Hi Marta, the national grain reserve is putting its bagging halls out to tender, and two more public reserves plan to use the same specification. They want to stop lifting sacks by hand. We'll bid with our own floor-standing palletizing robot arm: it takes a whole layer of sacks from a conveyor and sets it on a 1,200 x 800 mm pallet. Plan for 300 a year. The lowest compliant bid wins, so the arm has to cost under 45,000 euros to build, without the cabinet, and every rating must stand up to their engineers.

It carries 470 kg, gripper included, with the centre of mass 300 mm under the tool flange and 100 mm off its axis. Reach is 3,150 mm from the swing axis to the middle of the flange. The layer must stay level all the way, and turn about the vertical. Stations stand all round, so it needs a full turn. A quarter swing, fully loaded and stretched out, may take 2 s, and the layer makes its own quarter turn in that time. With the power off, the brakes alone must hold the load at full reach. ISO 10218-1 applies: hard stops on the main axes must catch the loaded arm at full speed.

The halls are dusty, hosed down, and run from 10 to 55 °C, so IP65. They work two shifts, and their fitters swap units but don't rebuild them. The foundations are fixed: eight M24 bolts on a 980 mm circle, in pairs 12.5 degrees either side of four square directions, and two 20 mm pins. The foot must stay within 1.2 m, and the arm under 2,500 kg for the hall cranes. Grippers fit ISO 9409-1-160 with M12 threads, and need a 50 mm passage for air and signals. Our cabinet supplies 600 V to the motors and 24 V to the brakes.

The designer's answer:

**What a layer of sacks asks of the joints**

The worst pose is the arm stretched out level. I put the last vertical axis 300 mm ahead of the wrist joint, so the load's centre hangs 400 mm ahead of that joint: 470 x 9.81 x 0.4 = 1,840 N m, or about 2,000 with the wrist's own weight. With a forearm of 1,050 mm, the load alone puts 470 x 9.81 x 1.45 = 6,700 N m on the elbow, and the castings bring that to between 8,100 and 8,350. With a link arm of 1,300 mm, the shoulder carries 12,700 N m from the load and about 20,900 in all. The shoulder stands 500 mm ahead of the swing axis: 500 + 1,300 + 1,050 + 300 gives the 3,150 mm.

About the swing axis the load alone has 470 x 3.25² = 5,000 kg m², and the whole arm about 8,300.

**Keeping the layer level**

Rods along both links could hold the flange level without a motor. But the shoulder swings through 150 degrees. At both ends of that, a 200 mm crank has a lever of only 200 x cos 75° = 52 mm, and 2,000 N m becomes 39 kN in the rod. The rods also bring a row of open joints into the dust. I drive the wrist joint instead, and the controller turns it against the shoulder and elbow. That makes five axes: A1 swing, A2 shoulder, A3 elbow, A5 levelling and A6 turning.

**Taking weight off the shoulder**

A drive for 20,900 N m continuous would be more than twice the elbow's. A counterweight 0.9 m behind the shoulder would have to weigh 12,700 / (9.81 x 0.9) = 1,440 kg, which breaks the 2,500 kg limit. An oil cylinder with two nitrogen accumulators does it at the column's side. Bore 80 and rod 40 leave 3,770 mm², so 150 to 198 bar pulls with 57 to 75 kN. With the link arm level the pull is about 70 kN on a lever of 181 mm: 12,700 N m. A2 is left with about 8,200, and with 8,350 when the arm points 10 degrees lower.

The accumulators are rated 330 bar and a bursting disc opens at 315. A switch stops the robot under 100 bar. Sealed, maintenance-free spherical bearings sit in both eyes.

**Five drives from three motor frames**

Every joint has a bought servomotor and a bought two-stage cycloidal reducer, whose main bearings are also the joint's. A joint's gear and bearings then come as one unit, which a fitter needn't rebuild. All motors are wound for 600 V. A1, A2 and A3 share one 48 N m frame, which helps the price and the spares list.

- A1, 215:1, rated 8,750 N m, peak 22,000. The 2 s swing at 84 deg/s needs 8,300 x 1.58 rad/s² = 13,100 N m while it speeds up.
- A2, 230:1, rated 9,000 against 8,350.
- A3, 241:1, rated 9,000 against at most 8,350.
- A5, 148:1, rated 2,150 against 2,000.
- A6, 100:1, rated 950. A layer has 470 x (1.2² + 0.8²) / 12 + 470 x 0.1² = 86 kg m², and a quarter turn in 2 s needs 135 N m. The arm's swing adds up to 470 x 0.1 x 8.4 m/s² = 395 N m, because the load's centre lies off the axis, and 86 x 1.58 = 136 N m to turn the layer with the arm. Together that is about 670.

A2's reducer would also do at the elbow, and save a type. It is about 40 kg heavier, which puts 40 x 9.81 x 1.3 = 510 N m more on A2 and uses up most of its reserve. A3 gets a reducer 440 mm across, against 540, with wider discs.

A2's brake has two discs and holds 140 x 230 = 32,200 N m, so it carries the arm with the cylinder empty.

**Iron up to the elbow, aluminium beyond it**

The base, column and link arm are ductile iron, sand-cast round cores. Welded boxes would need cutting, jigging and stress relief 300 times a year, and the same machining afterwards. Castings bring the curved walls, bosses and cable ways with them. Nominal walls are 18 mm in the column and 14 in the link arm's trunk, which thickens to 24 beside its open mouth at the shoulder.

The forearm and the swing frame are A356-T6, also cored sand castings. Iron is 2.6 times as dense, and A3 has only about 650 N m to spare. Aluminium costs more per kilogram, so it stops at the elbow. Its threads need care: 36 M12 screws hold the A3 reducer's case on a 418 mm circle. At 600 MPa and a friction of 0.15 they grip 36 x 84.3 x 600 x 0.15 x 0.209 = 57 kN m, against a peak of 22.5. A steel ring spreads the load of the A5 screw heads.

Cast faces that are machined carry 3 mm of stock. On A2, A3 and A5 the motor lies on the joint's axis, so its pilot is cut in one set-up with the reducer's. The sun pinions tolerate only 0.15 mm off centre.

**A full turn that still has an end**

A fixed stop can't allow 370 degrees. A1's stop is a steel bar on a pin in the base, which leans 20 degrees to either side. The column's striker tips it over to the far side and is stopped by it there, so each end of the swing lies past the half turn. Peak torque presses on it with 22,000 / (0.335 x cos 20°) = 70 kN. A crash at full speed brings ½ x 8,300 x 1.466² = 8.9 kJ; the bar then bends and is replaced.

A2 and A3 end on bought crush tubes that yield at 150 kN, over 50 mm (7.5 kJ) and 25 mm (3.7 kJ).

**Lines through the joints**

The motor harness, 42 mm thick, rises with the data cable and the air line through an 80 mm tube in A1, in which they twist. A 56 mm hose goes on from the column through the link arm and over the elbow. It is left free for 1,850 mm there, so that it can feed in and out as A3 turns. A 35 mm hose follows the forearm. Tool air passes down through A6's 60 mm tube, and with it a 6 mm signal cable, without which the gripper couldn't report its grip. The signals use the eight poles of the data socket that the resolver electronics leave free, and branch off the data cable in the column.

The column and the link arm are open in places, so each motor, plug and gear is sealed by itself. The resolver electronics have a milled box with a gasket. Laser-cut sheet encloses the cables round the pedestal.

**Building and changing it**

The stop bar is pinned into the base before the column covers it. The column comes down with its A1 reducer and is screwed on from below, then gets its motor. The link arm follows with A2's reducer, the forearm with A3's, and the wrist as a bench-built unit. The cylinder is pinned in empty, and charged last. The column, link arm and forearm have threads for eyebolts. Each axis has a sprung pin and a notch, so that its zero can be found again after a motor change.

**Against the tender**

- Reach: met, 3,150 mm by the sum above.
- Payload: not shown yet. Margins are thin: about 7% on A2, A3 and A5. Gas charged at 20 °C also pulls 3% less in a 10 °C hall, which costs A2 another 400 N m and leaves it 250. The makers must confirm the reducer ratings before we order, A6's too, and the motors' torque at 55 °C; a joint that falls short needs a bigger unit. The castings' stresses and fatigue also have to be worked out.
- Level load, turning about the vertical: met, by A5 and A6, as long as the forearm points no more than 100 degrees up or 110 down.
- Full turn: met, 370 degrees.
- Quarter swing in 2 s: about 1.6 s at peak torque; to be tested, with the motors' heating over two shifts.
- Layer's quarter turn: met by calculation.
- Brakes alone at full reach: met by calculation. A2 holds 1.5 times the moment with the cylinder empty, A3 2.0 times and A5 1.8 times.
- Hard stops: to be tested. A2's buffer is the tightest, with about 7.1 of its 7.5 kJ used. That counts the drive as cut off at the touch: still pushing at its peak, it would add 22,500 / 0.316 x 0.05 = 3.6 kJ, which the buffer can't take. Either the cabinet must cut the drives in time, or A1's bar and the buffers of A2 and A3 must grow.
- IP65 and 10 to 55 °C: to be tested.
- Unit swaps: met for A1's motor and for A6. Missed for the motors of A2, A3 and A5 until each joint has a bolted lock, still to be sized and needed before release: the brake comes off with the motor, and the arm then drops or, unloaded, is thrown up by the cylinder's 12,700 N m against its own 8,200. Missed for A1's reducer: its screws are reached from below, so the base has to come off its bolts. Missed for those of A2, A3 and A5 too: they hold the links together, so the arm beyond has to come off, at A2 with the cylinder let down and unpinned first. Before we bid, we must ask the reserve whether its fitters may do these lifts by crane. Life is to be tested.
- Foundation: the holes match, eight for M24 on 980 mm and two for the 20 mm pins. The static tilting moment of about 27 kN m is 4 x 27 / (8 x 0.98) = 14 kN on the worst bolt. The pull in an emergency stop or a crash is still to be worked out, and the reserve asked whether its anchors take it.
- Foot: met, 1,060 mm across.
- Mass: met on paper, at 2,150 kg specified. The links' estimates add up nearer 2,220 before oil and cables, still under 2,500.
- Tool flange: met, with a 60 mm passage. The air line and a signal cable are laid through it.
- Supply: met, 600 V and 24 V.
- 45,000 euros: not costed. The castings, machining and bought units need quotes before a price goes in. Iron up to the elbow, one frame for three motors and bought joints serve it.

One weakness stays: A2 and A3 together can bring the wrist against the column. Only the controller prevents that. A blow there could drop the layer, so before release the cabinet needs a safety-rated limit on the two angles together. Whether one resolver per motor is enough for it has to be worked out. The model doesn't yet have this limit, nor the bolted locks for A2, A3 and A5. The locks must hold up to 20,900 N m on A2, with the cylinder empty, 8,350 on A3 and 2,000 on A5; where they can grip the castings has to be worked out.

design.py (build123d, millimetres) builds the pieces and their assembly, and ends with product, the parts list, where each made piece names the folder of its shop programs. Its other words: bodies: what moves as one, the first standing still; joins: how the copies of a body hold; joints: a tree, each at 0 in the pose drawn; stops: copies that meet at the end of a range; loops: pins that close a linkage; couples: gears, screws, belts and cables; followers: pushed along until they touch; cables: drawn only; order: each copy with the way it comes from, and how far; show: about six seconds of the product at work; stands: false if it is held, hung or bolted down; mounted: what a wall, door or bench holds; pushed: stays until it is moved on; yearly: how many are made in a year; spec: the ratings, loads, sizes and flows of such a product; drives: what moves each axis; tools: tool points with their payload; tolerances: datums, sizes and fits that matter, by piece. Part 1 of 5:

FILE: design.py
"""Five-axis palletizing robot for 470 kg at 3150 mm reach."""

import math
from bisect import bisect
from dataclasses import dataclass, field, replace
from functools import cache
from itertools import accumulate

from build123d import *


# ---------------------------------------------------------------- axes and pose
SHOULDER = (500, 1045)  # A2, ahead of A1 and above the floor
LINK_LENGTH, FOREARM_LENGTH = 1300, 1050
WRIST_AHEAD, WRIST_DROP = 300, 250  # from A5 to the middle of the tool flange
A1_ANGLE, A2_ANGLE, A3_ANGLE = 60, -119, 92
A1_RANGE, A2_RANGE, A3_RANGE, A5_RANGE, A6_RANGE = (-185, 185), (-130, 20), (0, 155), (-110, 100), (-350, 350)
PITCH = -A2_ANGLE - A3_ANGLE  # of the forearm; A5 takes it back

# ---------------------------------------------------------------- shop sizes
STOCK = 3  # on cast faces that are machined
PLAY = 0.04  # of slip fits, off the shaft
PRESS = 0.07  # of a ground seat in an H7 bore
LEAD_IN, DEBURRED = 1, 0.3
CUTTER = 19.05  # the end mill that faces the castings
THREAD_PITCH = {3: 0.5, 4: 0.7, 5: 0.8, 6: 1, 8: 1.25, 10: 1.5, 12: 1.75, 16: 2, 20: 2.5, 24: 3}
CLEARANCE = {3: 3.4, 4: 4.5, 5: 5.5, 6: 6.6, 8: 9, 10: 11, 12: 13.5, 16: 17.5, 20: 22}
CAP_HEAD = {3: (5.5, 2.5), 4: (7, 3), 5: (8.5, 4), 6: (10, 5), 8: (13, 6), 10: (16, 8), 12: (18, 10), 16: (24, 14), 20: (30, 17)}  # ISO 4762: head, key
DRAIN = 8  # drain holes, which also take the hold-down screws on the machine
SEAL_OVERSIZE, RUBBER_OVERSIZE = 0.3, 1.5  # of a lip seal to DIN 3760 over its bore, and of plugs and grommets over their holes
DOWEL_SHANK = 1.3  # diameters of a dowel that are pressed in
OIL_PLUG, DRAIN_PLUG = (16, 1.5, 12), (10, 1, 8)  # thread, pitch, length
CARTRIDGE, CARTRIDGE_GAP, NOTCH = (12, 1, 50), 4, 2  # a mastering cartridge's thread, pitch and length; from its sleeve to the other link; depth of the notch there
GAUGE_COLLAR, GAUGE_ROOM = (40, 43), 12  # the collar keeps the gauge pin in its sleeve: from z, to z; the room of the spring under it


@dataclass(frozen=True)
class Motor:
    """A servomotor with brake and resolver. Its flange face is z = 0, and its shaft points to +z."""

    rating: str
    square: float
    pilot: float
    circle: float
    screw: tuple  # thread, length
    flange: float
    shaft: tuple  # diameter, end, shoulder
    key: tuple  # width, height over the shaft
    end_screw: int
    rotor: tuple  # diameter, stack length
    frame: float
    length: float
    bearing: tuple  # bore, outside, width
    power_plug: float  # thread of the socket
    brake_discs: int = 1


# Flanges to IEC 60072, FF215, FF165 and FF130
LARGE = Motor("servomotor 48 N m 3000 rpm 600 V, brake 70 N m 24 V, resolver", 192, 180, 215, (12, 40), 18, (38, 58, 6), (10, 3), 8, (110, 190), 310, 420, (45, 85, 19), 40)
SHORT = Motor("servomotor 14 N m 3000 rpm 600 V, brake 22 N m 24 V, resolver", 155, 130, 165, (10, 30), 14, (24, 40, 5), (8, 3), 6, (90, 52), 122, 194, (30, 55, 13), 23)
FAST = Motor("servomotor 18 N m 4000 rpm 600 V, brake 25 N m 24 V, resolver", 126, 110, 130, (8, 30), 12, (24, 40, 5), (8, 3), 6, (70, 108), 182, 242, (30, 55, 13), 23)
HOLDING = replace(LARGE, rating="servomotor 48 N m 3000 rpm 600 V, twin-disc brake 140 N m 24 V, resolver", brake_discs=2)
SIGNAL_PLUG, MOTOR_SPIGOT, PLUG_LENGTH = 23, 4, 62
BRAKE_DISC = (8, 4, 12, 26)  # behind the frame, thickness, pitch; what a second disc and its stronger coil add to the brake's length
MOTOR_SEAL = (2, 2.8, 1.5)  # the O-ring round a motor's spigot: cord, width and depth of its recess


@dataclass(frozen=True)
class Reducer:
    """A two-stage cycloidal reducer with its input. The carrier's face is z = 0, and the gears lie toward +z."""

    name: str
    motor: Motor
    carrier: float
    pilot: float
    flange: tuple  # diameter, from z, thickness
    length: float
    race: float  # radial depth of the main bearings
    bore: float
    spigot: float  # how far the carrier enters its link
    pins: int
    gears: tuple  # module, sun teeth, planet teeth, face width
    crank: float
    case_screws: tuple  # thread, length, count, circle
    carrier_screws: tuple
    wall: float  # of the link that the carrier's screws pass
    dowel: float
    spur: tuple = None  # of a hollow one: module, pinion teeth, wheel teeth, face width
    tube: tuple = None  # outside, inside
    ring: float = 0  # of steel, under the heads of the carrier's screws where the link is aluminium
    disc: float = 0  # width of each cycloid disc, where they are wider than usual

    @property
    def seat(self):
        return self.flange[1] + self.flange[2]

    @property
    def crank_circle(self):
        return self.gears[0] * (self.gears[1] + self.gears[2])

    @property
    def throw(self):
        return round(0.3 * self.carrier / self.pins, 1)

    @property
    def planets_at(self):
        return self.length + 2

    @property
    def wheel_at(self):
        return self.planets_at + self.gears[3] + 3

    @property
    def gears_end(self):
        return self.wheel_at + self.spur[3] if self.spur else self.planets_at + self.gears[3]

    @property
    def offset(self):
        return self.spur[0] * (self.spur[1] + self.spur[2]) / 2 if self.spur else 0

    @property
    def through(self):
        """The motor stands on the carrier's side, and its pinion reaches through the reducer."""
        return self.name == "A2"

    @property
    def motor_at(self):
        return -self.wall if self.through else self.gears_end + (PINION_WAIST if self.spur else PINION_NECK) + PINION_WEB + self.motor.shaft[1]

    @property
    def thinning(self):
        """Of the pinion's teeth."""
        return (BACKLASH if self.spur else SUN_BACKLASH) - BACKLASH / 2

    @property
    def ratio(self):
        first = self.pins * self.gears[2] / self.gears[1] + (not self.through)
        return first * self.spur[2] / self.spur[1] if self.spur else first


PINION_NECK, PINION_WAIST, PINION_WEB, PILOT_DEPTH = 24, 16, 12, 16  # the neck is the hob's run-out
# The backlash lets a sun pinion stand 0.15 off centre between three planets, and a spur pinion 0.34 nearer to its wheel.
# Fits and position zones take 0.11 and 0.28 of that, and the tilt of the motor's face 0.025 and 0.045 at the most.
BACKLASH, SUN_BACKLASH = 0.25, 0.32  # the bought gears bring half of the first, and the pinions the rest; weight keeps A2, A3 and A5 on one flank
IN_LINE, OFF_LINE = 0.03, 0.2  # the position zones of a motor's pilot on its reducer's axis, and of the two pilots of a spur pair
MOTOR_FACE = {"A1": 0.05, "A2": 0.015, "A3": 0.025, "A5": 0.025, "A6": 0.05}  # plus or minus, from the reducer's seat; A2's is finished through its pilot, in the seat's set-up
MOTOR_BORE = {"A2": 56, "A3": 56, "A5": 70}  # a motor's pilot on the axis is cut right through its wall, in one set-up with the reducer's pilot
A1 = Reducer("A1", LARGE, 420, 490, (570, 96, 30), 160, 24, 96, 8, 52, (3, 48, 48, 24), 40, (16, 60, 24, 530), (20, 75, 18, 360), 43, 12, (3, 20, 81, 26), (90, 80))
A2 = Reducer("A2", HOLDING, 390, 460, (540, 30, 30), 150, 24, 64, 8, 46, (2, 18, 90, 22), 40, (16, 60, 24, 500), (16, 75, 24, 330), 47, 10)
A3 = Reducer("A3", LARGE, 330, 390, (440, 30, 28), 172, 20, 44, 8, 48, (1.5, 21, 105, 22), 45, (12, 60, 36, 418), (16, 60, 18, 250), 34, 10, disc=36)  # the long, heavy frame
A5 = Reducer("A5", FAST, 200, 246, (296, 22, 20), 110, 16, 30, 6, 42, (1.5, 18, 63, 14), 25, (10, 45, 18, 272), (12, 50, 15, 152), 30, 8, ring=3.04, disc=22)  # the long frame
A6 = Reducer("A6", SHORT, 164, 200, (242, 18, 16), 72, 12, 72, 4, 56, (1.5, 54, 27, 10), 12, (8, 35, 16, 222), (8, 25, 12, 124), 13, 6, (2, 26, 90, 12), (68, 60))
REDUCERS = (A1, A2, A3, A5, A6)

# ---------------------------------------------------------------- base frame: z up, x to its front
FOOT_RADIUS, PAD_LIFT, FLOOR_TOP = 516, 4, 38
RIM_TOP, RIM_RADII = 130, (446, 462)
PAD_RADIUS, PAD_WIDTH, PAD_KNEE, PAD_TOP_RADIUS = 530, 344, 40, 480  # each pad rises up the skirt as a block, and leans in from its knee
BAY = (284, 460, 36)  # in each block, for its two bolts: width, radius of the back wall, height of the ledge
WINDOW = (188, 378, 46, 110)  # two pairs, in line for a fork: from y, to y, from z, to z
FLOOR_CIRCLE, FLOOR_SPREAD, FLOOR_HOLE, FLOOR_FACE, FLOOR_SEAT, FLOOR_PIN = 980, 12.5, 26, 52, 40, 20  # eight M24, each on a raised face, and two pins
BLOCK_RADIUS, BAY_WALL, SHELF_UNDER, LUG_TOP, LUG_WIDTH, SKIRT_WALL = 402, 34, 100, 165, 90, 26
PEDESTAL = (330, 246, 236, 28)  # radius at foot, waist and top, wall
A1_FACE = 370
HARNESS_WAY = 160  # the hole under the A1 cable tube, in which the harness bends
TOWER, TOWER_WALL, TOWER_WEB = (350, 40, 37.5), 26, 34  # the stop dog's socket: top, depth of its flared mouth, half width inside
DOG, DOG_PIVOT, DOG_LEAN = (69.85, 40, 400), (335, 190), 20  # bar, its length under and over the pivot; distance from A1, height; to each side
DOG_PIN, DOG_SLEEVE = (25, 140, 260), (66, 88, 110)  # diameter, length, distance of its inner end from A1; seat, outside, length
POST, POST_STUD = (420, 78, 25.4, 458), (16, 2, 24)  # it carries A1's notch: distance from A1, angle, diameter, height
DRUM_RADIUS, DRUM_SHEET, DRUM_TOP, DRUM_GAP, DRUM_SCREW_Z, DRUM_SCREW_SPREAD = 440, 3.04, 590, 2, 148, 3
STRAP, STRAP_SCREWS = (9, 180, 580, 6.35), (370, 565)  # inside each seam: angle, from z, to z, thickness; heights of its screws
GUARD, GUARD_ANGLE = (264, 84, 40, 418), 42  # width, height, foot, distance from A1; from the front and the rear
PANEL, PANEL_SHEET = (230, 150, 48, 436), 3.04  # width, height, foot, distance from A1
GUARD_SCREWS, PANEL_SCREWS = (392, 20), (412, 100)  # distance from A1, half spacing
EARTH_AT, TERMINAL = 70, 1.5  # the earth's own screw beside them, and the thickness of its ring terminal
EARTH_WASHER = (8.4, 15, 0.8)  # DIN 6798 A, drawn flat: bore, outside, thickness
PANEL_FOOT_HOLES = (-PANEL_SCREWS[1], EARTH_AT, PANEL_SCREWS[1])

# Column, link arm, forearm and swing frame: x along the link, y across it, z along A2 toward the counterbalance.
# Rows are x, y0, y1, z0, z1, fullness, parting.

# ---------------------------------------------------------------- rotating column
TABLE_RADIUS, TABLE_UNDER, TABLE_EDGE, TABLE_TOP = 450, 595, 620, 634
COLUMN_WALL, COLUMN_FLOOR, A2_FACE, A2_BOSS = 18, 623, 110, 216
A1_WINDOW = [(-286, 1230), (-286, 880, 40), (-30, 880, 60), (76, 1000, 60), (76, 1230)]
COLUMN_ROWS = [(-506, 770, 842, -40, 44, 2.4, 0), (-494, 724, 884, -104, 116, 2.8, 0), (-464, 664, 920, -162, 180, 3.2, 0), (-410, 590, 945, -205, 225, 3.5, 0),
               (-280, 490, 972, -268, 268, 4, 0), (-40, 450, 1072, -297, 262, 4, 0), (150, 462, 1181, -300, 122, 4, 0),
               (300, 550, 1262, -285, 106, 4, 0), (410, 645, 1288, -262, 104, 4, 0), (500, 712, 1296, -245, 104, 4, 0), (600, 786, 1276, -220, 104, 3.6, 0), (680, 858, 1222, -185, 102, 3.2, 0),
               (730, 930, 1156, -140, 90, 2.8, 0), (752, 1000, 1088, -70, 50, 2.4, 0)]
COLUMN_RIBS = [[(-470, 800, 850, -120, 10), (-400, 800, 856, -228, 10), (-250, 818, 878, -292, 10), (-50, 880, 944, -316, 10), (120, 985, 1050, -306, 10), (290, 1130, 1190, -255, 10), (380, 1205, 1250, -150, 10)],
               [(-470, 705, 750, -120, 10), (-400, 690, 742, -228, 10), (-250, 688, 744, -298, 10), (-50, 710, 770, -324, 10), (150, 755, 815, -326, 10), (330, 790, 846, -292, 10), (470, 790, 836, -180, 10)]]
A2_WINDOW = (190, 165, -75, -35)  # radius at A2, radius at the rear, and where that lies
A1_MOTOR_ANGLE = 225
ANCHOR, ANCHOR_BOSS = (-400, 875), 62  # the counterbalance's rear pin
ANCHOR_RIB, ANCHOR_RIB_EDGE = (862, 16), [(-520, 90), (-400, 150, 100), (-290, 170, 200), (-130, 256)]  # y and thickness; x, z and corner radius of its free edge
HOSE_HOLE = (-372, 742, 76)  # x, y, d in the wall
FLOOR_DRAINS, FLOOR_DRAIN = [(-372, -60), (330, -40)], 20  # x, z; they let water out of the column
HARNESS_BOSS = (-190, 690, -56)
BOX_PAD = (-365, 985, 112)  # x, y, d
TABLE_LUG = (0, 634, 454)
STRIKER = (36, 510, 24, 395)  # under the turntable, for the stop dog: half width, height and corner radius of its nose, reach
LIFTING_BOSSES, LIFTING_RIDGE = [(430, 1298, -130), (-330, 968, -150)], (170, 629, 372)  # three M24 for eyebolts, round the centre of gravity
TOOLING_PAD = (570, 1298, 64)  # on the machine the head stands on this pad and on its lifting boss
TABLE_THREADS = [(70, 400), (290, 255), (-62, -385), (62, -385)]  # x, z; M10 for the brackets of a tool loom
A2_STOPS, A2_BUFFER, A2_BUFFER_Z = (316, 205), (75, 50), 150  # radius, and the angle of the column's finger, which works both buffers; length and stroke; their axes
A2_FINGER_TOP, A2_STOP_ARM = 178, (76, 42, 62, 112)  # the arm under the finger: radius at root and tip, from z, to z
MASTERING = {"A2": 0, "A3": 45, "A5": -30}  # where each cartridge finds its notch; A1 and A6 at 0

# ---------------------------------------------------------------- link arm
LINK_WALL, LINK_MID, HUB_RADIUS, HUB_FACE = 14, 235, 282, 312
LINK_ROWS = [(-282, -282, 282, 182, 464, (5.5, 5), LINK_MID), (50, -276, 282, 182, 464, (5.5, 5), LINK_MID), (170, -226, 264, 182, 464, (5.5, 5), LINK_MID), (320, -174, 228, 184, 462, (6, 4), LINK_MID),
             (520, -144, 198, 186, 455, (6, 3.5), LINK_MID), (780, -138, 176, 188, 443, (6, 3.5), LINK_MID), (1000, -148, 174, 186, 428, (6, 4), LINK_MID), (1150, -174, 192, 182, 406, (5.5, 5), LINK_MID),
             (1500, -200, 200, 178, 372, (5, 5), LINK_MID)]
LINK_ENDS = dict(start=(HUB_RADIUS, "z"), end=(200, "z", 70))
LINK_ROOT = (24, 200, 360)  # the side walls beside the open mouth: thickness, up to this x, and where they have tapered to the trunk's
LINK_SPINE = [(350, -18, 70, 400, 469), (520, -14, 68, 400, 464), (780, -10, 64, 390, 452), (940, -6, 62, 380, 441)]
SPINE_GROOVE = [(370, 444), (410, 455), (520, 450), (780, 438), (900, 426)], (13, 39, 18)  # x and top of the core under it; half width there and at its foot, depth
LINK_PADS = [(262, 24, 470), (1022, 26, 433)]  # x, y, top of the pads for a tool loom
LINK_PAD = (76, 112, 70)  # length, width, spacing of its two M8
LEVER, LEVER_ANGLE, EAR_RADIUS, EAR_UNDER, EAR_FACE = 190, 94, 64, 410, 467
MOUTH = [(-70, -340), (4, -262), (52, -180), (70, -90), (46, 5), (-8, 80), (-56, 138)]
CUP, CUP_RIM = (238, 46), ((-240, 0), (0, -260, 430))  # radius and fillet; where its rim leaves the floor, and its highest point
ROD_SLOT = [(-120, 60), (30, 60), (70, 170), (200, 330), (-120, 330)]
SLOT_CORNER, SLOT_FILLET = 50, 40  # radii in its plan, and where its end meets the hub and the ear
A3_FACE, A3_BOSS, BOWL_RADII = 165, 191, (150, 166)
LINK_CAP = (660, 22, 50)  # x, y, d of the core hole
LINK_CLAMP = (10, -20, 333)  # x, y, face of the boss for the hose's holder
LINK_LIFTING = [(0, 282), (780, 176)]  # x, y; M16 for eyebolts
A2_LUG = [(4, -56), (4, 30, 6), (-22, 30, 24), (-80, -50, 10), (-68, -80)]  # the wedge behind a buffer of A2: x toward the finger, y away from the hub
A2_NOTCH = (306, 49)  # under the rear wedge: radius and angle
A3_STOPS, A3_BUFFER = 260, (55, 25)  # radius; length and stroke
FINGER, FINGER_TIP, OVERTRAVEL = 30, 122, 2  # radius and end of the stop fingers; degrees from the controller's limit to a buffer
BUFFER, BUFFER_Z, BUFFER_SCREW, BLOCK_HALF = (50, 6, 8, 10), 144, (10, 25), 28  # diameter, wall, foot, nose; its axis; thread, length; half width of the cast block behind it

# ---------------------------------------------------------------- forearm
FORE_WALL, FORE_MID, FORE_BACK, A5_FACE = 14, 75, -92, 50
FORE_ROWS = [(-222, -222, 222, -104, 103, (5, 4), FORE_MID), (40, -218, 220, -104, 103, (5, 4), FORE_MID), (200, -160, 198, -98, 106, (5, 4), FORE_MID), (380, -86, 180, -78, 122, (4, 3.5), FORE_MID),
             (580, -58, 172, -46, 146, (3.5, 3.5), FORE_MID), (760, -76, 172, -2, 172, (3.5, 3.5), FORE_MID), (900, -126, 174, 45, 190, (4, 4), FORE_MID), (1222, -172, 172, 54, 196, (4, 5), FORE_MID)]
FORE_ENDS = dict(start=(222, "z"), end=(172, "z", 30))
ELBOW_RECESS, TIP_BOWL = (128, 184), (136, 112)  # radii
TIP_FILLET = 28  # round the floor of the tip's bowl
FORE_CLAMPS = [(520, 84, 152), (925, 50, 198)]  # x, y, face
TIP_BOSS = (130, -84)  # distance and angle from A5; M12 for a tool loom
FORE_LIFTING = [(0, 225), (FOREARM_LENGTH, 173)]  # x, y; M12 for eyebolts
A3_STOP_BLOCK, A3_STOP_LUG, A3_LUG_WALL = 76, (50, 72), 22  # length; radius and depth of the cup that it stands on
A5_NOTCH_AT = (175, 19)  # distance from A5 and face
FORE_CORE_HOLES, CORE_PLUG = [(320, 36, FORE_BACK), (720, 50, -25)], (50, 12, 2)  # x, y, face: the long core stands on prints here; DIN 443: bore, depth, sheet
BRACKET_AT, BRACKET_SCREWS, BRACKET_REACH, BRACKET_SHEET = (244, 120, 112), (-28, 28), 128, 9.53

# ---------------------------------------------------------------- swing frame and tool flange
SWING_HUB, POT_RADIUS, POT_BOTTOM = 150, 134, -214
POT_NOSE, A6_MOTOR_ANGLE = (114, 102), -45  # distance from A6, radius
NOSE_WALL, NOSE_HOLLOW = 20, (14, 138)  # round the oil room; of the hollow under it: wall, and radius from A6
NECK_ROWS = [(20, -140, 110, -118, 4, 4, 0), (110, -176, 66, -118, 8, 4, 0), (190, -200, -22, -112, 46, 4, 0), (270, -204, -68, -104, 92, 4, 0)]
WRIST_CLAMP = (205, -28, 120)
HUB_EARS, HUB_EAR = (46, -91), (175, 16)  # angles of the two cast ears on the hub; distance from A5 and radius
A6_LUG = (152, 174, -246, -236)  # from x, to x, its underside, height of the cartridge in it
TOOL_FLANGE = (200, 24, 100, 8, 160, 12, 12)  # ISO 9409-1-160-11-M12: outside, thickness, pilot H7, its depth, circle, thread, pin H7
TUBE_COLLAR, TUBE_SEAT, TUBE_SEAL = (14, 4), 18, (18, 8)  # over the bore and thick; pressed length; over the tube and wide

# ---------------------------------------------------------------- counterbalance: x from its rear pin, y up, z across
BALANCER_Z, PIN, EYE_BEARING = 375, 50, (75, 28, 35)  # GE 50 TXE-2LS, sealed and maintenance-free: outside, width of outer and inner ring
EYE = (64, 48, 90, 26)  # radius, width, length, half width of its shank
EYE_THREAD, PISTON_THREAD = (30, 2, 36), (24, 2, 32)  # tightened on their shoulders to 110 kN, by 530 and 420 N m, with thread locker
ROOT_RADIUS, ROD_FLATS, ROD_NECK = 1.5, (34, 16), (39, 17, 2)  # in the threads' reliefs; across, long; diameter, length, and the cone that leads the seals on
BARREL, BORE, ROD = 101.6, 80, 40  # bore and rod
CAP_THICK, BARREL_LENGTH, BARREL_SPIGOT = 16, 362, (96, 20)  # the spigot that centres the head: diameter, length
CAP_SEAT, CAP_SPIGOT = (81, 14), 4  # bored before welding, for the cap's spigot and the hone's run-out: diameter, depth
WELD_ROOT, WELD_ANGLE = 1.5, 60  # of the V between cap and barrel, which is welded right through onto the spigot
HEAD_BORE, BARREL_LEAD = 84, 8  # the piston's seal passes the galleries untouched, and a cone of this length leads it into the barrel
HEAD = (70, 64, 36, 182)  # thickness, half width at the middle and at the arms, reach
ROD_LENGTH, PISTON_LENGTH = 479, 38  # between its shoulders; up to the rod's shoulder
PISTON_HUB, GUIDE_GAP = (60, 14), 0.25  # the hub seals on the rod: diameter, length; the guide rings keep iron and steel this far apart
GLAND = (24, 126, 18, 106)  # nose, flange, its thickness, screw circle
ACCUMULATOR = (152, 236, 150)  # diameter, length, distance from the barrel's axis
PORT, GAUGE_AT, GAUGE_THREAD = (22, 1.5, 14), 122, (12, 1.5)
PORT_SEAL, VALVE_SEAL = (22.7, 30, 2), (16.7, 24, 1.5)  # bonded seals: bore, outside, thickness
SPACER = (57, 16)
ANCHOR_DEPTH, FORK_DEPTH, FORK_STEPS, FORK_DRAW = 70, 36, (76, 40), 0.3  # the fork pin's flange stands off by the draw, so that it clamps the bearing
ANCHOR_CAP, FORK_CAP = (134, 10), (106, 8, 92)
FORK_RELIEF = 4  # width of the rounded relief under the fork pin's shoulder for the bearing

# ---------------------------------------------------------------- electrics
BOX, BOX_WALL, BOX_FLOOR, BOX_POST, LID_SHEET = (124, 196, 44), 5, 6, 8, 3.04
GASKET, LID_SPACER, SEAL_WASHER = 3, (4.3, 8, 2), (6.4, 11, 1)  # foam, which the lid squeezes down to the spacers; bore, outside, height
BOARD, BOARD_CORNER, BOARD_HOLES, BOARD_LIFT = (92, 160, 1.6), 3, (82, 150), 6
BOARD_SOCKETS = [(26, (k - 2.5) * 25) for k in range(6)]  # J1 to J6
BOX_SCREWS, GLAND_PITCH, GLAND_HEIGHT = 36, 27, 26
HOSE, THIN_HOSE, HARNESS, POWER, WRIST_POWER, SIGNAL, AIR = 56, 35, 42, 15, 12, 8, 12  # diameters
CLAMP_STAND, CLAMP_SPACER = {HOSE: 52, HARNESS: 44, THIN_HOSE: 36}, (8.4, 30, 60)  # the spacer lifts a holder off its boss


# ================================================================ modelling helpers
UP, DOWN = (0, 0, 1), (0, 0, -1)
ON_BASE = (Align.CENTER, Align.CENTER, Align.MIN)


def polar(radius, angle, centre=(0, 0)):
    return centre[0] + radius * math.cos(math.radians(angle)), centre[1] + radius * math.sin(math.radians(angle))


def ring_of(count, circle, first=None):
    """Points on a circle; the first lies half a pitch from +x unless its angle is given."""
    return [polar(circle / 2, (180 / count if first is None else first) + 360 * k / count) for k in range(count)]


def spigot_for(bore):
    """The diameter that enters an H7 pilot: the middle of h6."""
    return bore - PLAY / 2


def facing(at, way):
    """A place at a point, with its z along way."""
    return Location(Plane(at, z_dir=way))


def spot(place, x=0.0, y=0.0, z=0.0):
    return tuple((place * Pos(x, y, z)).position)


def way_of(place, x=0.0, y=0.0, z=1.0):
    return tuple(Vector(spot(place, x, y, z)) - Vector(spot(place)))


def outline(points, plane=Plane.XY):
    """A face from its corners (x, y); a third number rounds that corner."""
    corners, ends, edges = [Vector(p[0], p[1]) for p in points], [], []
    for k, (p, here) in enumerate(zip(points, corners)):
        if len(p) < 3:
            ends.append((here, None, here))
            continue
        a, b = (corners[k - 1] - here).normalized(), (corners[(k + 1) % len(points)] - here).normalized()
        half = math.acos(a.dot(b)) / 2
        run = p[2] / math.tan(half)
        ends.append((here + a * run, here + (a + b).normalized() * (p[2] / math.sin(half) - p[2]), here + b * run))
    for (start, middle, end), after in zip(ends, ends[1:] + ends[:1]):
        if middle is not None:
            edges.append(Edge.make_three_point_arc(start, middle, end))
        if (after[0] - end).length > 1e-6:
            edges.append(Edge.make_line(end, after[0]))
    return plane * Face(Wire(edges))


def hull(*circles, plane=Plane.XY):
    """A face round circles (centre, radius), which are listed counter-clockwise."""
    pairs = list(zip(circles, circles[1:] + circles[:1]))
    normals = [math.degrees(math.atan2(b[1] - a[1], b[0] - a[0]) - math.acos((ra - rb) / math.dist(a, b))) for (a, ra), (b, rb) in pairs]
    edges = []
    for k, ((a, ra), (b, rb)) in enumerate(pairs):
        start, sweep = normals[k - 1], (normals[k] - normals[k - 1]) % 360
        edges += [Edge.make_three_point_arc(*(polar(ra, start + t * sweep, a) for t in (0, 0.5, 1))), Edge.make_line(polar(ra, normals[k], a), polar(rb, normals[k], b))]
    return plane * Face(Wire(edges))


def oval(a, ra, b, rb, plane=Plane.XY):
    return hull((a, ra), (b, rb), plane=plane)


def spin(profile, at=Location(), mode=Mode.ADD):
    """Feature: a half section (r, z) revolved about the z axis of a place."""
    revolve(at * outline(profile, Plane.XZ), Axis(spot(at), way_of(at)), mode=mode)


def turned(profile, at):
    """The same as a solid, for a pattern that is added or cut at once."""
    return at * Solid.revolve(outline(profile, Plane.XZ), 360, Axis.Z)


def band(inner, outer, z0, z1):
    """The half section of a ring, from its diameters."""
    return [(inner / 2, z0), (outer / 2, z0), (outer / 2, z1), (inner / 2, z1)]


def boss(radius, z0, z1, edge=0):
    """The half section of a cast boss that stands on z0 and has 1.5 degrees of draft."""
    return [(0, z0), (radius + 0.026 * abs(z1 - z0), z0), (radius, z1, edge) if edge else (radius, z1), (0, z1)]


def mound(radius, z0, face):
    """The half section of a low cast boss whose face, of that radius, is milled. Its flank slopes at 45 degrees, so that the cut leaves no square edge."""
    return [(0, z0), (radius + abs(face - z0), z0), (radius - STOCK, face + math.copysign(STOCK, face - z0)), (0, face + math.copysign(STOCK, face - z0))]


@dataclass(frozen=True)
class Seat:
    """A milled round face: d across and depth under the point at, cleared from over above it; its middle, hole across, is left alone. cored: only its wall has stock. close: it locates, with no lead-in."""

    at: tuple
    up: tuple
    d: float
    depth: float = 0
    over: float = STOCK + 1
    hole: float = 0
    lead_in: bool = False
    bored: bool = False
    cored: bool = False
    close: bool = False


@dataclass(frozen=True)
class Flat:
    """An upright milled face that looks out, and begins a depth under the point at; up is toward the cutter, and corner its radius where it runs into a wall."""

    at: tuple
    out: tuple
    width: float
    depth: float
    up: tuple = UP
    corner: float = 0


@dataclass(frozen=True)
class Gate(Flat):
    """Where the melt enters, on the parting; its stub is milled flat. The runner: width, and height under and over the parting."""

    runner: tuple = field(kw_only=True)


@dataclass(frozen=True)
class Drilled:
    """A hole from the point at, along a way. With tap it is threaded thread deep; with ream it is a fit."""

    at: tuple
    along: tuple
    d: float
    depth: float
    tap: float = 0
    thread: float = 0
    pitch: float = 0
    ream: bool = False


@dataclass(frozen=True)
class Notch:
    """A mastering notch of 90 degrees in a face that looks up. Its middle is the point at, and it runs along a way."""

    at: tuple
    up: tuple
    along: tuple
    length: float


def tapped(at, along, size, engaged, pitch=0):
    lead = pitch or THREAD_PITCH[size]
    thread = math.ceil(engaged + 2 * lead)
    return Drilled(at, along, round(size - lead + 0.01, 1), math.ceil(thread + 2 * lead), size, thread, pitch)


def tapped_through(at, along, size, length, pitch=0):
    lead = pitch or THREAD_PITCH[size]
    return Drilled(at, along, round(size - lead + 0.01, 1), length + 4 * lead, size, length + 2 * lead, pitch)


def machine(seats=None, holes=(), flats=(), notches=()):
    """Feature: cuts named seats, holes, flats and notches. Threads are plain, at the major diameter."""
    for n in notches:
        across = Plane(n.at, x_dir=n.up, z_dir=n.along)
        extrude(outline([(-NOTCH, 0), (1, -NOTCH - 1), (1, NOTCH + 1)], across), n.length / 2, both=True, mode=Mode.SUBTRACT)
    for f in flats:
        half, corner = f.width / 2, [f.corner] if f.corner else []
        plan = [(0, -half, *corner), (10, -half), (10, half), (0, half, *corner)]
        extrude(outline(plan, Plane(f.at, x_dir=f.out, z_dir=f.up).offset(-f.depth)), 120, f.up, mode=Mode.SUBTRACT)
    recesses, drills = [], []
    for s in (seats or {}).values():
        r, edge = s.d / 2, LEAD_IN * s.lead_in
        wall = [(r, -edge), (r + edge, 0)] if edge else []
        recesses.append(turned([(s.hole / 2, -s.depth), (r, -s.depth), *wall, (r + edge, s.over), (s.hole / 2, s.over)], facing(s.at, s.up)))
    for h in holes:
        r, mouth = h.d / 2, [(h.tap / 2, -1), (h.tap / 2, h.thread), (h.d / 2, h.thread)] if h.tap else [(h.d / 2, -1)]
        drills.append(turned([(0, -1), *mouth, (r, h.depth), (0, h.depth + 0.6 * r)], facing(h.at, h.along)))
    for tools in (recesses, drills):
        if tools:
            add(tools, mode=Mode.SUBTRACT)


def arch(y0, y1, mid, high, power, slope):
    """Close points (y, z) on one half of a section, which leans in from mid by slope."""
    y, half = (y0 + y1) / 2, (y1 - y0) / 2
    lean, turns = min(slope * abs(high), 0.6 * half), [k * math.pi / 400 for k in range(401)]
    rise = [abs(math.sin(t)) ** (2 / power) if 0 < k < 400 else 0 for k, t in enumerate(turns)]
    return [(y + (half - lean * r) * math.copysign(abs(math.cos(t)) ** (2 / power), math.cos(t)), mid + high * r) for t, r in zip(turns, rise)], lean


def section(x, y0, y1, z0, z1, n, mid, slope):
    """The outline across X at x: y0 to y1 wide at height mid, z0 to z1 high. n: 2 an ellipse, 6 nearly square, above and below."""
    edges = []
    for high, power in zip((z1 - mid, z0 - mid), n):
        flat, lean = arch(y0, y1, mid, high, power, slope)
        fine, run = [Vector(x, *p) for p in flat], [0, *accumulate(math.dist(a, b) for a, b in zip(flat, flat[1:]))]
        spots = [(bisect(run, s := run[-1] * k / 16) - 1, s) for k in range(1, 16)]
        points = [fine[0], *(fine[i] + (fine[i + 1] - fine[i]) * ((s - run[i]) / (run[i + 1] - run[i])) for i, s in spots), fine[-1]]
        ways = [Vector(0, -lean, way * high).normalized() * (min(run[-1] / 16, 2 * abs(high))) for way in (1, -1)]
        edges.append(Edge.make_spline(points, ways, parameters=list(range(17)), scale=False))
    return Wire(edges)


def core_section(x, y0, y1, z0, z1, n, mid, slope):
    """The corners of a core's section, whose sides touch that outline"""
    points = [p for high, power in zip((z1 - mid, z0 - mid), n) for p in arch(y0, y1, mid, high, power, slope)[0]]
    normals = [polar(1, quarter + a) for quarter in (0, 90, 180, 270) for a in (0, 8, 24, 45, 66, 82)]
    sides = [(c, s, max(c * y + s * z for y, z in points)) for c, s in normals]
    return [(x, (h * s1 - h1 * s) / (c * s1 - c1 * s), (c * h1 - c1 * h) / (c * s1 - c1 * s)) for (c, s, h), (c1, s1, h1) in zip(sides, sides[1:] + sides[:1])]


def rounded(row, depth, how, drop=0):
    """Rows that close an end over depth: a "dome", or a barrel about "z" whose top falls by drop toward the tip."""
    x, y0, y1, z0, z1, n, mid = row
    y, rows = (y0 + y1) / 2, []
    for f in (0.12, 0.2, 0.3, 0.4, 0.5, 0.6, 0.7, 0.8, 0.87, 0.93, 0.97, 0.99, 1):
        fz, out = f if how == "dome" else 1 - (1 - f) ** 4 * 1.3, math.sqrt(1 - f * f)
        rows.append((x + depth * (1 - out), y + (y0 - y) * f, y + (y1 - y) * f, mid + (z0 - mid) * fz, mid + (z1 - drop * out - mid) * fz, n, mid))
    return rows


def even(rows, count):
    """Rows at even steps, on curves that pass through the given ones and never overshoot them."""
    flat = [(*r[:5], *(r[5] if isinstance(r[5], tuple) else (r[5], r[5])), r[6]) for r in rows]
    steps = [math.hypot(b[0] - a[0], max(abs(v - u) for u, v in zip(a[1:5], b[1:5]))) for a, b in zip(flat, flat[1:])]
    rates = [[(v - u) / h for u, v in zip(a, b)] for a, b, h in zip(flat, flat[1:], steps)]
    slopes = [rates[0], *([2 * p * q / (p + q) if p * q > 0 else 0 for p, q in zip(a, b)] for a, b in zip(rates, rates[1:])), rates[-1]]
    out = []
    for i in range(count):
        s, k = i * sum(steps) / (count - 1), 0
        while k < len(steps) - 1 and s > steps[k]:
            s, k = s - steps[k], k + 1
        t, h = s / steps[k], steps[k]
        r = [(1 + 2 * t) * (1 - t) ** 2 * a + t * (1 - t) ** 2 * h * p + t * t * (3 - 2 * t) * b + t * t * (t - 1) * h * q for a, b, p, q in zip(flat[k], flat[k + 1], slopes[k], slopes[k + 1])]
        out.append((*r[:5], (r[5], r[6]), r[7]))
    return out


def body(rows, start=None, end=None, wall=0, span=None, count=34, root=None):
    """A smooth solid along X through rows, with 1.5 degrees of draft. With wall and span: the room inside it, between two values of x; a root has thicker side walls."""
    if start:
        rows = rounded(rows[0], *start) + rows[1:]
    if end:
        rows = rows[:-1] + rounded(rows[-1], -end[0], *end[1:])[::-1]
    rows = even(rows, count)
    near = [(rows[max(k - 1, 0)], rows[min(k + 1, count - 1)]) for k in range(count)]
    steep = [[min(math.hypot(1, (b[i] - a[i]) / (b[0] - a[0])), 4) for i in range(1, 5)] for a, b in near]
    if wall:
        inside = [(r[0], *(r[i] + wall * s[i - 1] * (1 if i % 2 else -1) for i in range(1, 5)), r[5]) for r, s in zip(rows, steep) if span[0] <= r[0] <= span[1]]
        if root:
            thick, x0, x1 = root
            extra = [(thick - wall) * min(max((x1 - r[0]) / (x1 - x0), 0), 1) for r in inside]
            inside = [(x, y0 + more, y1 - more, *rest) for (x, y0, y1, *rest), more in zip(inside, extra)]
        rings = [core_section(*r, min(max(rows[0][6], r[3] + 2 * wall), r[4] - 2 * wall), 0.026) for r in inside]
        strips = [(a[k - 1], a[k], b[k], b[k - 1]) for a, b in zip(rings, rings[1:]) for k in range(len(a))]
        return Solid(Shell([Face(Wire.make_polygon(corners)) for corners in (rings[0], *strips, rings[-1])])).fix()
    wires, tip = [section(*r, 0.026 * max(s[:2])) for r, s in zip(rows, steep)], max(count // 6, 3)
    stretches = [Solid.make_loft(run) for run in (wires[:tip + 1], wires[tip:-tip], wires[-tip - 1:])]  # the two ends, and the trunk
    flanks = [face for stretch in stretches for face in stretch.faces() if face.geom_type != GeomType.PLANE]
    return Solid(Shell([*flanks, Face(wires[0]), Face(wires[-1])])).fix()


def gear_face(module, teeth, z, first=0, thinning=BACKLASH / 2):
    """Involute teeth, 20 degrees, thinned by their share of the backlash; the first tooth's middle lies at that angle."""
    pitch = module * teeth / 2
    base, root, tip = pitch * math.cos(math.radians(20)), pitch - 1.25 * module, pitch + module
    involute = lambda r: math.tan(math.acos(base / r)) - math.acos(base / r)
    half = lambda r: math.degrees((math.pi / 2 - thinning / module) / teeth + involute(pitch) - involute(max(r, base)))
    low, edges = max(base, root), []
    for k in range(teeth):
        at = lambda r, side, step=k: Vector(*polar(r, first + 360 * step / teeth + side * half(r)), z)
        edges += [Edge.make_three_point_arc(at(low, -1), at(pitch, -1), at(tip, -1)), Edge.make_line(at(tip, -1), at(tip, 1)), Edge.make_three_point_arc(at(tip, 1), at(pitch, 1), at(low, 1)),
                  Edge.make_line(at(root, 1), at(root, -1, k + 1))]
        if low > root:
            edges += [Edge.make_line(at(root, side), at(low, side)) for side in (-1, 1)]
    return Face(Wire(edges))


# ================================================================ where the links stand
def side_on(at, angle):
    return Location(Plane((at[0], 0, at[1]), x_dir=(math.cos(math.radians(angle)), 0, math.sin(math.radians(angle))), z_dir=(0, -1, 0)))


FLIP, UPRIGHT = Rot(180, 0, 0), Rot(-90, 0, 0)  # UPRIGHT turns z into a link's y
ELBOW = polar(LINK_LENGTH, -A2_ANGLE, SHOULDER)
WRIST_POINT = polar(FOREARM_LENGTH, PITCH, ELBOW)
ROD_PIN = polar(LEVER, LEVER_ANGLE)  # on the link arm
ROD_PIN_NOW = polar(LEVER, LEVER_ANGLE - A2_ANGLE, SHOULDER)
BALANCER_LENGTH = math.dist(ANCHOR, ROD_PIN_NOW)
BASE, COLUMN, LINK, FOREARM, WRIST = Rot(0, 0, -A1_ANGLE), side_on((0, 0), 0), side_on(SHOULDER, -A2_ANGLE), side_on(ELBOW, PITCH), side_on(WRIST_POINT, 0)
BALANCER = side_on(ANCHOR, math.degrees(math.atan2(ROD_PIN_NOW[1] - ANCHOR[1], ROD_PIN_NOW[0] - ANCHOR[0]))) * Pos(0, 0, BALANCER_Z)
A6_FACE = -WRIST_DROP + TOOL_FLANGE[1]
FLANGE = WRIST * Pos(WRIST_AHEAD, A6_FACE, 0) * UPRIGHT

# Each reducer in the link that holds its carrier, and in the link that holds its case
CARRIER_IN = {A1: Pos(0, 0, A1_FACE), A2: Pos(*SHOULDER, A2_FACE), A3: Pos(LINK_LENGTH, 0, A3_FACE) * FLIP, A5: Pos(FOREARM_LENGTH, 0, A5_FACE) * FLIP, A6: Pos(0, 0, 0)}
CASE_IN = {A1: Pos(0, A1_FACE, 0) * UPRIGHT * Rot(0, 0, A1_MOTOR_ANGLE), A2: Pos(0, 0, A2_FACE), A3: Pos(0, 0, A3_FACE) * FLIP, A5: Pos(0, 0, A5_FACE) * FLIP, A6: Pos(WRIST_AHEAD, A6_FACE, 0) * UPRIGHT * Rot(0, 0, A6_MOTOR_ANGLE)}
CARRIER = {r: link * CARRIER_IN[r] for r, link in zip(REDUCERS, (BASE, COLUMN, LINK, FOREARM, FLANGE))}
CASE = {r: link * CASE_IN[r] for r, link in zip(REDUCERS, (COLUMN, LINK, FOREARM, WRIST, WRIST))}
TURNED = {A1: A1_MOTOR_ANGLE + A1_ANGLE, A2: -A2_ANGLE, A3: A3_ANGLE, A5: PITCH, A6: A6_MOTOR_ANGLE}  # each case against its carrier
SOCKETS_AT = {A1: -90, A2: 180, A3: -20, A5: 0, A6: 270}
MOTOR_IN = {r: CARRIER_IN[r] * Pos(0, 0, r.motor_at) * Rot(0, 0, SOCKETS_AT[r]) if r.through else CASE_IN[r] * Pos(r.offset, 0, r.motor_at) * Rot(0, 0, SOCKETS_AT[r]) * FLIP for r in REDUCERS}
MOTOR = {r: link * MOTOR_IN[r] for r, link in zip(REDUCERS, (COLUMN, COLUMN, FOREARM, WRIST, WRIST))}


# ================================================================ what every joint asks of its links
def case_seats(r, room=16):
    at, up = spot(CASE_IN[r], z=r.seat), way_of(CASE_IN[r], z=-1)
    return {f"{r.name} case face": Seat(at, up, r.flange[0] + room, hole=r.pilot - 20), f"{r.name} case pilot": Seat(at, up, r.pilot, PILOT_DEPTH + 2, 0, r.pilot - 30, True)}


def case_holes(r):
    size, length, count, circle = r.case_screws
    return [tapped(spot(CASE_IN[r], x, y, r.seat), way_of(CASE_IN[r]), size, length - r.flange[2]) for x, y in ring_of(count, circle)]


def gear_room(r, clear=8, corner=8):
    """Half section of the cored room round a reducer's case and gears: only the pilot has stock, and behind it the room opens to 6 round the case."""
    pilot, end = r.pilot / 2, r.gears_end + clear
    return [(0, r.seat - 30), (pilot - STOCK, r.seat - 30), (pilot - STOCK, r.seat + PILOT_DEPTH - 2), (pilot + 1, r.seat + PILOT_DEPTH + 2), (pilot + 1, end, corner), (0, end)]


def relief(r):
    """Diameter of the unmachined middle behind a carrier's face."""
    return r.carrier_screws[3] - 4 * r.carrier_screws[0] - 16


def carrier_seats(r, boss_d):
    place, head = CARRIER_IN[r], CAP_HEAD[r.carrier_screws[0]][0] + 6
    at, up, circle = spot(place, z=r.spigot), way_of(place), r.carrier_screws[3]
    return {f"{r.name} carrier rim": Seat(at, up, boss_d, hole=r.carrier - 20), f"{r.name} carrier pilot": Seat(at, up, r.carrier, r.spigot, 0, relief(r) - 10, True),
            f"{r.name} screw heads": Seat(spot(place, z=-r.wall), way_of(place, z=-1), circle + head, hole=circle - head - 8)}


def carrier_holes(r):
    size, _, count, circle = r.carrier_screws
    place, into = CARRIER_IN[r], way_of(CARRIER_IN[r], z=-1)
    return [*(Drilled(spot(place, x, y), into, CLEARANCE[size], r.wall + 2) for x, y in ring_of(count, circle)), Drilled(spot(place, circle / 2), into, r.dowel, 1.5 * r.dowel, ream=True)]


def carrier_room(r):
    """Half section of what is cored out of the boss under a carrier."""
    rim, middle = r.carrier / 2 - STOCK, relief(r) / 2
    return [(0, -6), (middle - 4, -6), (middle, STOCK), (rim, STOCK), (rim + 1, r.spigot + 12), (0, r.spigot + 12)]


def motor_seats(r, d):
    m, at, up, deep = r.motor, spot(MOTOR_IN[r]), way_of(MOTOR_IN[r], z=-1), MOTOR_BORE.get(r.name, 0)
    recess = Seat(at, up, m.pilot, MOTOR_SPIGOT + 1, 0, m.pilot - 40, close=True)
    bore = Seat(spot(MOTOR_IN[r], z=deep), way_of(MOTOR_IN[r]), m.pilot, deep + 1, 0, m.pilot - 20, close=True)
    return {f"{r.name} motor face": Seat(at, up, d, hole=m.pilot - 40), f"{r.name} motor pilot": recess if r.spur else bore,
            f"{r.name} motor seal": Seat(at, up, m.pilot + 2 * MOTOR_SEAL[1], MOTOR_SEAL[2], 0, m.pilot - 20)}


def motor_holes(r):
    m = r.motor
    return [tapped(spot(MOTOR_IN[r], x, y), way_of(MOTOR_IN[r]), m.screw[0], m.screw[1] - m.flange) for x, y in ring_of(4, m.circle)]


def tube_seats(r, top, deck):
    """The deck where a cable tube leaves its link, at that height over the carrier's face, and the seat of the lip seal in it."""
    at, up = spot(CASE_IN[r], z=top), way_of(CASE_IN[r])
    return {f"{r.name} tube deck": Seat(at, up, deck, over=10, hole=r.tube[0] - 20), f"{r.name} tube seal": Seat(at, up, r.tube[0] + TUBE_SEAL[0], TUBE_SEAL[1], 0, r.tube[0] - 10, True)}


def spot_faces(name, points, up, d, over=STOCK + 1):
    return {f"{name} {k}": Seat(at, up, d, over=over) for k, at in enumerate(points, 1)}


def stop_places(radius, low, high, length, z):
    """The feet of two buffers of that length, for a finger that travels from one angle to the other. Each lies along a chord of the finger's way, with its x toward the finger."""
    places = []
    for angle, way in ((low - OVERTRAVEL, -1), (high + OVERTRAVEL, 1)):
        heading = angle + way * (90 + math.degrees(math.asin((FINGER + length) / 2 / radius)))
        places.append(Pos(*polar(FINGER + length, heading, polar(radius, angle)), z) * Rot(0, 0, heading + 180))
    return places

def stop_block(place, length, floor):
    """Feature: the cast block that a buffer stands against, from a floor upward."""
    plan = [(STOCK + 1, -BLOCK_HALF, 3), (STOCK + 1, BLOCK_HALF, 3), (-length, BLOCK_HALF, 20), (-length, -BLOCK_HALF, 20)]
    extrude(place * outline(plan, Plane.XY.offset(floor - BUFFER_Z)), BUFFER_Z + BLOCK_HALF - floor, UP, taper=1.2)


def stop_flats(places, width, up=UP, corner=0):
    return [Flat(spot(p), way_of(p, 1, 0, 0), width, BUFFER[0] / 2 + 1, up, corner) for p in places]


def stop_holes(places):
    return [tapped(spot(p), way_of(p, -1, 0, 0), BUFFER_SCREW[0], BUFFER_SCREW[1] - BUFFER[2]) for p in places]


def cartridge_hole(place, near, far):
    """Through a lug that lies between two distances from the notch; the place looks from the notch toward the cartridge's cap."""
    return tapped_through(spot(place, z=far), way_of(place, z=-1), CARTRIDGE[0], far - near, CARTRIDGE[1])


def pilots(places, length):
    """Drain holes at places that face out of the wall."""
    return [Drilled(spot(p), way_of(p, z=-1), DRAIN, length) for p in places]


def oil_holes(places, length):
    return [tapped_through(spot(p), way_of(p, z=-1), OIL_PLUG[0], length, OIL_PLUG[1]) for p in places]


# ================================================================ base frame
QUARTERS, BETWEEN = (0, 90, 180, 270), (GUARD_ANGLE, 180 - GUARD_ANGLE, 180 + GUARD_ANGLE, 360 - GUARD_ANGLE)
TOWER_ANGLE = 270  # opposite the column's striker when A1 is at 0
AT_TOWER = Rot(0, 0, TOWER_ANGLE) * Pos(DOG_PIVOT[0], 0)
DOG_AXIS = Rot(0, 0, TOWER_ANGLE) * Pos(0, 0, DOG_PIVOT[1]) * Rot(0, 90, 0)  # z runs out from A1 along the dog's pin
DRUM_INSIDE = DRUM_RADIUS - DRUM_SHEET
FLOOR_BOLTS = [polar(FLOOR_CIRCLE / 2, q + side * FLOOR_SPREAD) for q in QUARTERS for side in (-1, 1)]
BASE_DRAINS = ring_of(4, 740, 25)
DRUM_SCREW_ANGLES = [0, *(q + side * DRUM_SCREW_SPREAD for q in (90, 270) for side in (-1, 1))]
GUARD_SEAT = FLOOR_TOP + 4
PEDESTAL_HOLES, PEDESTAL_HOLE = [(26, 170), (-26, 170)], 24  # y, z; d; for the data cable and the air
HARNESS_HOLE = (230, 56)  # z, d
POST_AT = (*polar(*POST[:2]), RIM_TOP)


def dog_flank(z):
    """How far from the tower's middle the leaning dog's lower flank lies at a height."""
    lean = math.radians(DOG_LEAN)
    return (z - DOG_PIVOT[1]) * math.tan(lean) + (DOG[0] + PLAY) / 2 / math.cos(lean)


def tower_plan(z, half_length, half_width):
    return AT_TOWER * oval((0, half_width - half_length), half_width, (0, half_length - half_width), half_width, Plane.XY.offset(z))


def pad_plan(z, inner, outer, half_width, corner):
    """Between two radii, about +x."""
    with BuildSketch() as plan:
        Circle(outer)
        Circle(inner, mode=Mode.SUBTRACT)
        Rectangle(2 * outer, 2 * half_width, align=(Align.MIN, Align.CENTER), mode=Mode.INTERSECT)
        fillet(plan.vertices(), corner)
    return Pos(0, 0, z) * plan.face()


def pad_block():
    wall, top = BAY[1] - BAY_WALL, RIM_TOP - 1
    with BuildPart() as block:
        spin([(wall - 4, PAD_LIFT), (PAD_RADIUS, PAD_LIFT), (PAD_RADIUS - 2, PAD_KNEE, 12), (PAD_TOP_RADIUS, top, 8), (wall, top)])
        extrude(outline([(0, -PAD_WIDTH / 2), (600, -PAD_WIDTH / 2), (600, PAD_WIDTH / 2), (0, PAD_WIDTH / 2)], Plane.XY.offset(PAD_LIFT)), RIM_TOP, UP, taper=1.5, mode=Mode.INTERSECT)
        flanks = block.faces().filter_by(lambda f: abs(f.center().Y) > PAD_WIDTH / 2 - 6)
        fillet([e for f in flanks for e in f.edges() if e.center().Z > PAD_LIFT + 1 and math.hypot(e.center().X, e.center().Y) > wall + 4], 6)
    return block.part


def pad_bay():
    width, back, ledge = BAY
    with BuildPart() as bay:
        extrude(pad_plan(ledge, back, PAD_RADIUS + 60, width / 2, 24), RIM_TOP, UP, taper=-2)
        fillet(bay.edges().group_by(Axis.Z)[0], 6)
    return bay.part


@cache
def base_skin():
    foot, waist, top, _ = PEDESTAL
    crown = A1_FACE + A1.spigot + STOCK
    with BuildPart() as skin:
        spin([(0, PAD_LIFT), (FOOT_RADIUS, PAD_LIFT), (FOOT_RADIUS - 2, 36, 12), (RIM_RADII[1], RIM_TOP - 1, 5), (RIM_RADII[0], RIM_TOP - 1),
              (RIM_RADII[0] - 3, FLOOR_TOP, 6), (foot - 12, FLOOR_TOP, 40), (waist, 200, 160), (top, crown), (0, crown)])
        with PolarLocations(0, 4):
            add(pad_block())
            add(pad_bay(), mode=Mode.SUBTRACT)
        for q in QUARTERS:
            extrude(pad_plan(PAD_LIFT, BLOCK_RADIUS, PAD_RADIUS - 1, PAD_WIDTH / 2 - 1, 12).rotate(Axis.Z, q), PAD_LIFT + STOCK, DOWN, taper=3)
            shelf = [(BLOCK_RADIUS - 16, -122, 14), (434, -122, 6), (454, -40, 20), (454, 40, 20), (434, 122, 6), (BLOCK_RADIUS - 16, 122, 14)]
            extrude(outline(shelf, Plane.XY.offset(FLOOR_TOP - 6)).rotate(Axis.Z, q), RIM_TOP + STOCK - FLOOR_TOP + 6, UP, taper=2)
            if q != 180:
                root = BLOCK_RADIUS + (-14 if q == TOWER_ANGLE else 8)
                lug = [(root, -LUG_WIDTH / 2, 8), (DRUM_INSIDE + 4, -LUG_WIDTH / 2, 4), (DRUM_INSIDE + 4, LUG_WIDTH / 2, 4), (root, LUG_WIDTH / 2, 8)]
                extrude(outline(lug, Plane.XY.offset(RIM_TOP - 4)).rotate(Axis.Z, q), LUG_TOP - RIM_TOP + 4, UP, taper=2)
        add([turned(boss(30, FLOOR_TOP - 4, GUARD_SEAT + STOCK), Pos(*polar(GUARD_SCREWS[0], q))) for q in BETWEEN])
        add([turned(mound(FLOOR_FACE / 2 - 2, BAY[2] - 1, FLOOR_SEAT), Pos(x, y)) for x, y in FLOOR_BOLTS])
        # The stop dog's tower, and the web that ties it to the pedestal
        high, _, half = TOWER
        loft([tower_plan(z, dog_flank(high) + TOWER_WALL + 0.02 * (high - z), half + TOWER_WALL + 0.02 * (high - z)) for z in (FLOOR_TOP - 4, high)])
        reach = DOG_PIVOT[0] - 10
        web = lambda z, root, draft: outline([(r, side * (TOWER_WEB / 2 + draft), 6) for r, side in ((root, -1), (reach + draft, -1), (reach + draft, 1), (root, 1))], Plane.XY.offset(z)).rotate(Axis.Z, TOWER_ANGLE)
        loft([web(z, root, 0.025 * (high - z)) for z, root in ((FLOOR_TOP - 6, foot - 40), (190, waist - 12), (high - 10, top - 16))], ruled=True)
    return skin.part


@cache
def base_room():
    """The cored places: the inside of the skirt with its four windows, the pedestal, the middle of the reducer's seat, and the stop dog's tower, which drains through the floor."""
    (y0, y1, z0, z1), (foot, waist, top, wall), under = WINDOW, PEDESTAL, A1_FACE - A1.wall - STOCK
    skirt = lambda z: FOOT_RADIUS - 2 - SKIRT_WALL + (RIM_RADII[1] - FOOT_RADIUS + 2) * (z - 36) / (RIM_TOP - 37)
    with BuildPart() as room:
        spin([(430, FLOOR_TOP), (skirt(FLOOR_TOP), FLOOR_TOP, 6), (skirt(SHELF_UNDER), SHELF_UNDER, 8), (430, SHELF_UNDER)])
        with Locations(Pos(0, 0, FLOOR_TOP - 1)), PolarLocations(0, 2, angular_range=180):
            Box(2 * PAD_RADIUS, PAD_WIDTH + 2, RIM_TOP, align=ON_BASE, mode=Mode.SUBTRACT)
        for side in (-1, 1):
            extrude(outline([(side * y0, z0, 10), (side * y1, z0, 10), (side * y1, z1, 10), (side * y0, z1, 10)], Plane.YZ), PAD_RADIUS, both=True)
        spin(band(2 * RIM_RADII[0] - 20, 2 * FOOT_RADIUS, 0, RIM_TOP), mode=Mode.INTERSECT)
        with BuildSketch(Plane.XY.offset(FLOOR_TOP)) as under_shelf:
            Circle(BAY[1] - BAY_WALL - 6)
            add(outline([(380, -130), (440, -130), (440, 130), (380, 130)]), mode=Mode.INTERSECT)
        for q in QUARTERS:
            extrude(under_shelf.sketch.rotate(Axis.Z, q), SHELF_UNDER - FLOOR_TOP + 12 * (q == TOWER_ANGLE), UP)
        spin([(0, under), (top - wall, under, 8), (waist - wall, 190, 160), (foot - wall - 10, -2), (0, -2)])
        spin(carrier_room(A1), CARRIER_IN[A1])
        spin(band(0, HARNESS_WAY, -A1.wall - 20, 0), CARRIER_IN[A1])
        spin(band(0, HARNESS_HOLE[1], 180, 290), facing((0, 0, HARNESS_HOLE[0]), (-1, 0, 0)))
        high, mouth, half = TOWER
        loft([tower_plan(z, length, half) for z, length in ((-2, dog_flank(high) + 4), (high - mouth, dog_flank(high - mouth)), (high + 4, dog_flank(high + 4)))], ruled=True)
    return room.part


BASE_GATE = Gate((PAD_RADIUS - 3, 0, PAD_LIFT), (1, 0, 0), 120, 5, runner=(70, 0, 18))
BASE_SEATS = {**carrier_seats(A1, 2 * PEDESTAL[2] + 6), "floor pads": Seat((0, 0, 0), DOWN, 2 * PAD_RADIUS + 8, hole=2 * BLOCK_RADIUS - 6),
              "drum seat": Seat((0, 0, RIM_TOP), UP, 2 * (DRUM_INSIDE + CUTTER), over=LUG_TOP - RIM_TOP + 1, hole=2 * DRUM_INSIDE),
              **spot_faces("panel seat", [(-PANEL_SCREWS[0], y, RIM_TOP) for y in (-81, -27, 27, 81)], UP, 104),
              "post seat": Seat(POST_AT, UP, 34), **spot_faces("floor bolt", [(x, y, FLOOR_SEAT) for x, y in FLOOR_BOLTS], UP, FLOOR_FACE),
              **{f"floor bolt's hole {k}": Seat((x, y, 0), DOWN, FLOOR_HOLE, FLOOR_SEAT + STOCK + 1, 0) for k, (x, y) in enumerate(FLOOR_BOLTS, 1)},
              **spot_faces("guard seat", [(*polar(GUARD_SCREWS[0], q), GUARD_SEAT) for q in BETWEEN], UP, 66)}
BASE_TOOLING = [Drilled((x, y, FLOOR_TOP), DOWN, DRAIN, FLOOR_TOP) for x, y in BASE_DRAINS]
BASE_HOLES = [*carrier_holes(A1), *(Drilled((x, 0, 0), UP, FLOOR_PIN, 24, ream=True) for x in (-FLOOR_CIRCLE / 2, FLOOR_CIRCLE / 2)),
              *(tapped((*polar(DRUM_INSIDE, a), DRUM_SCREW_Z), (*polar(-1, a), 0), 6, 11) for a in DRUM_SCREW_ANGLES),
              *(tapped(spot(Rot(0, 0, q), GUARD_SCREWS[0], side * GUARD_SCREWS[1], GUARD_SEAT), DOWN, 6, 11) for q in BETWEEN for side in (-1, 1)),
              *(Drilled((-290, y, z), (1, 0, 0), PEDESTAL_HOLE, 110) for y, z in PEDESTAL_HOLES),
              *(tapped((-PANEL_SCREWS[0], -y, RIM_TOP), DOWN, 8, 17) for y in PANEL_FOOT_HOLES), tapped(POST_AT, DOWN, POST_STUD[0], POST_STUD[2]),
              Drilled(spot(DOG_AXIS, z=sum(DOG_PIN[1:]) + 2), way_of(DOG_AXIS, z=-1), DOG_PIN[0], DOG_PIN[1] + 4, ream=True)]


@cache
def make_base_frame():
    with BuildPart() as base:
        add(base_skin())
        add(base_room(), mode=Mode.SUBTRACT)
        machine(BASE_SEATS, BASE_TOOLING + BASE_HOLES, [BASE_GATE])
    return base.part


# ================================================================ rotating column
A2_RIM = A2_FACE + A2.spigot
A2_FINGER = polar(*A2_STOPS, SHOULDER)
A1_MOTOR_AT = spot(MOTOR_IN[A1])
A1_DECK = A1_MOTOR_AT[1] - 6  # where the cable tube leaves the column
ANCHOR_FACE = BALANCER_Z - EYE_BEARING[2] / 2 - SPACER[1]
A1_GAUGE = facing((POST_AT[0], RIM_TOP + POST[3], -POST_AT[1]), (0, 1, 0))
A2_GAUGE = facing((*polar(A2_NOTCH[0], A2_NOTCH[1] - MASTERING["A2"], SHOULDER), FINGER_TIP), DOWN)
GAUGE_LUG = (8, 34)  # from a finger's tip to the two sides of the lug with the cartridge
A1_PLUGS = [facing((x, COLUMN_FLOOR, z), (0, 1, 0)) for x, z in ((40, 120), (-120, -70))]  # to fill and to vent
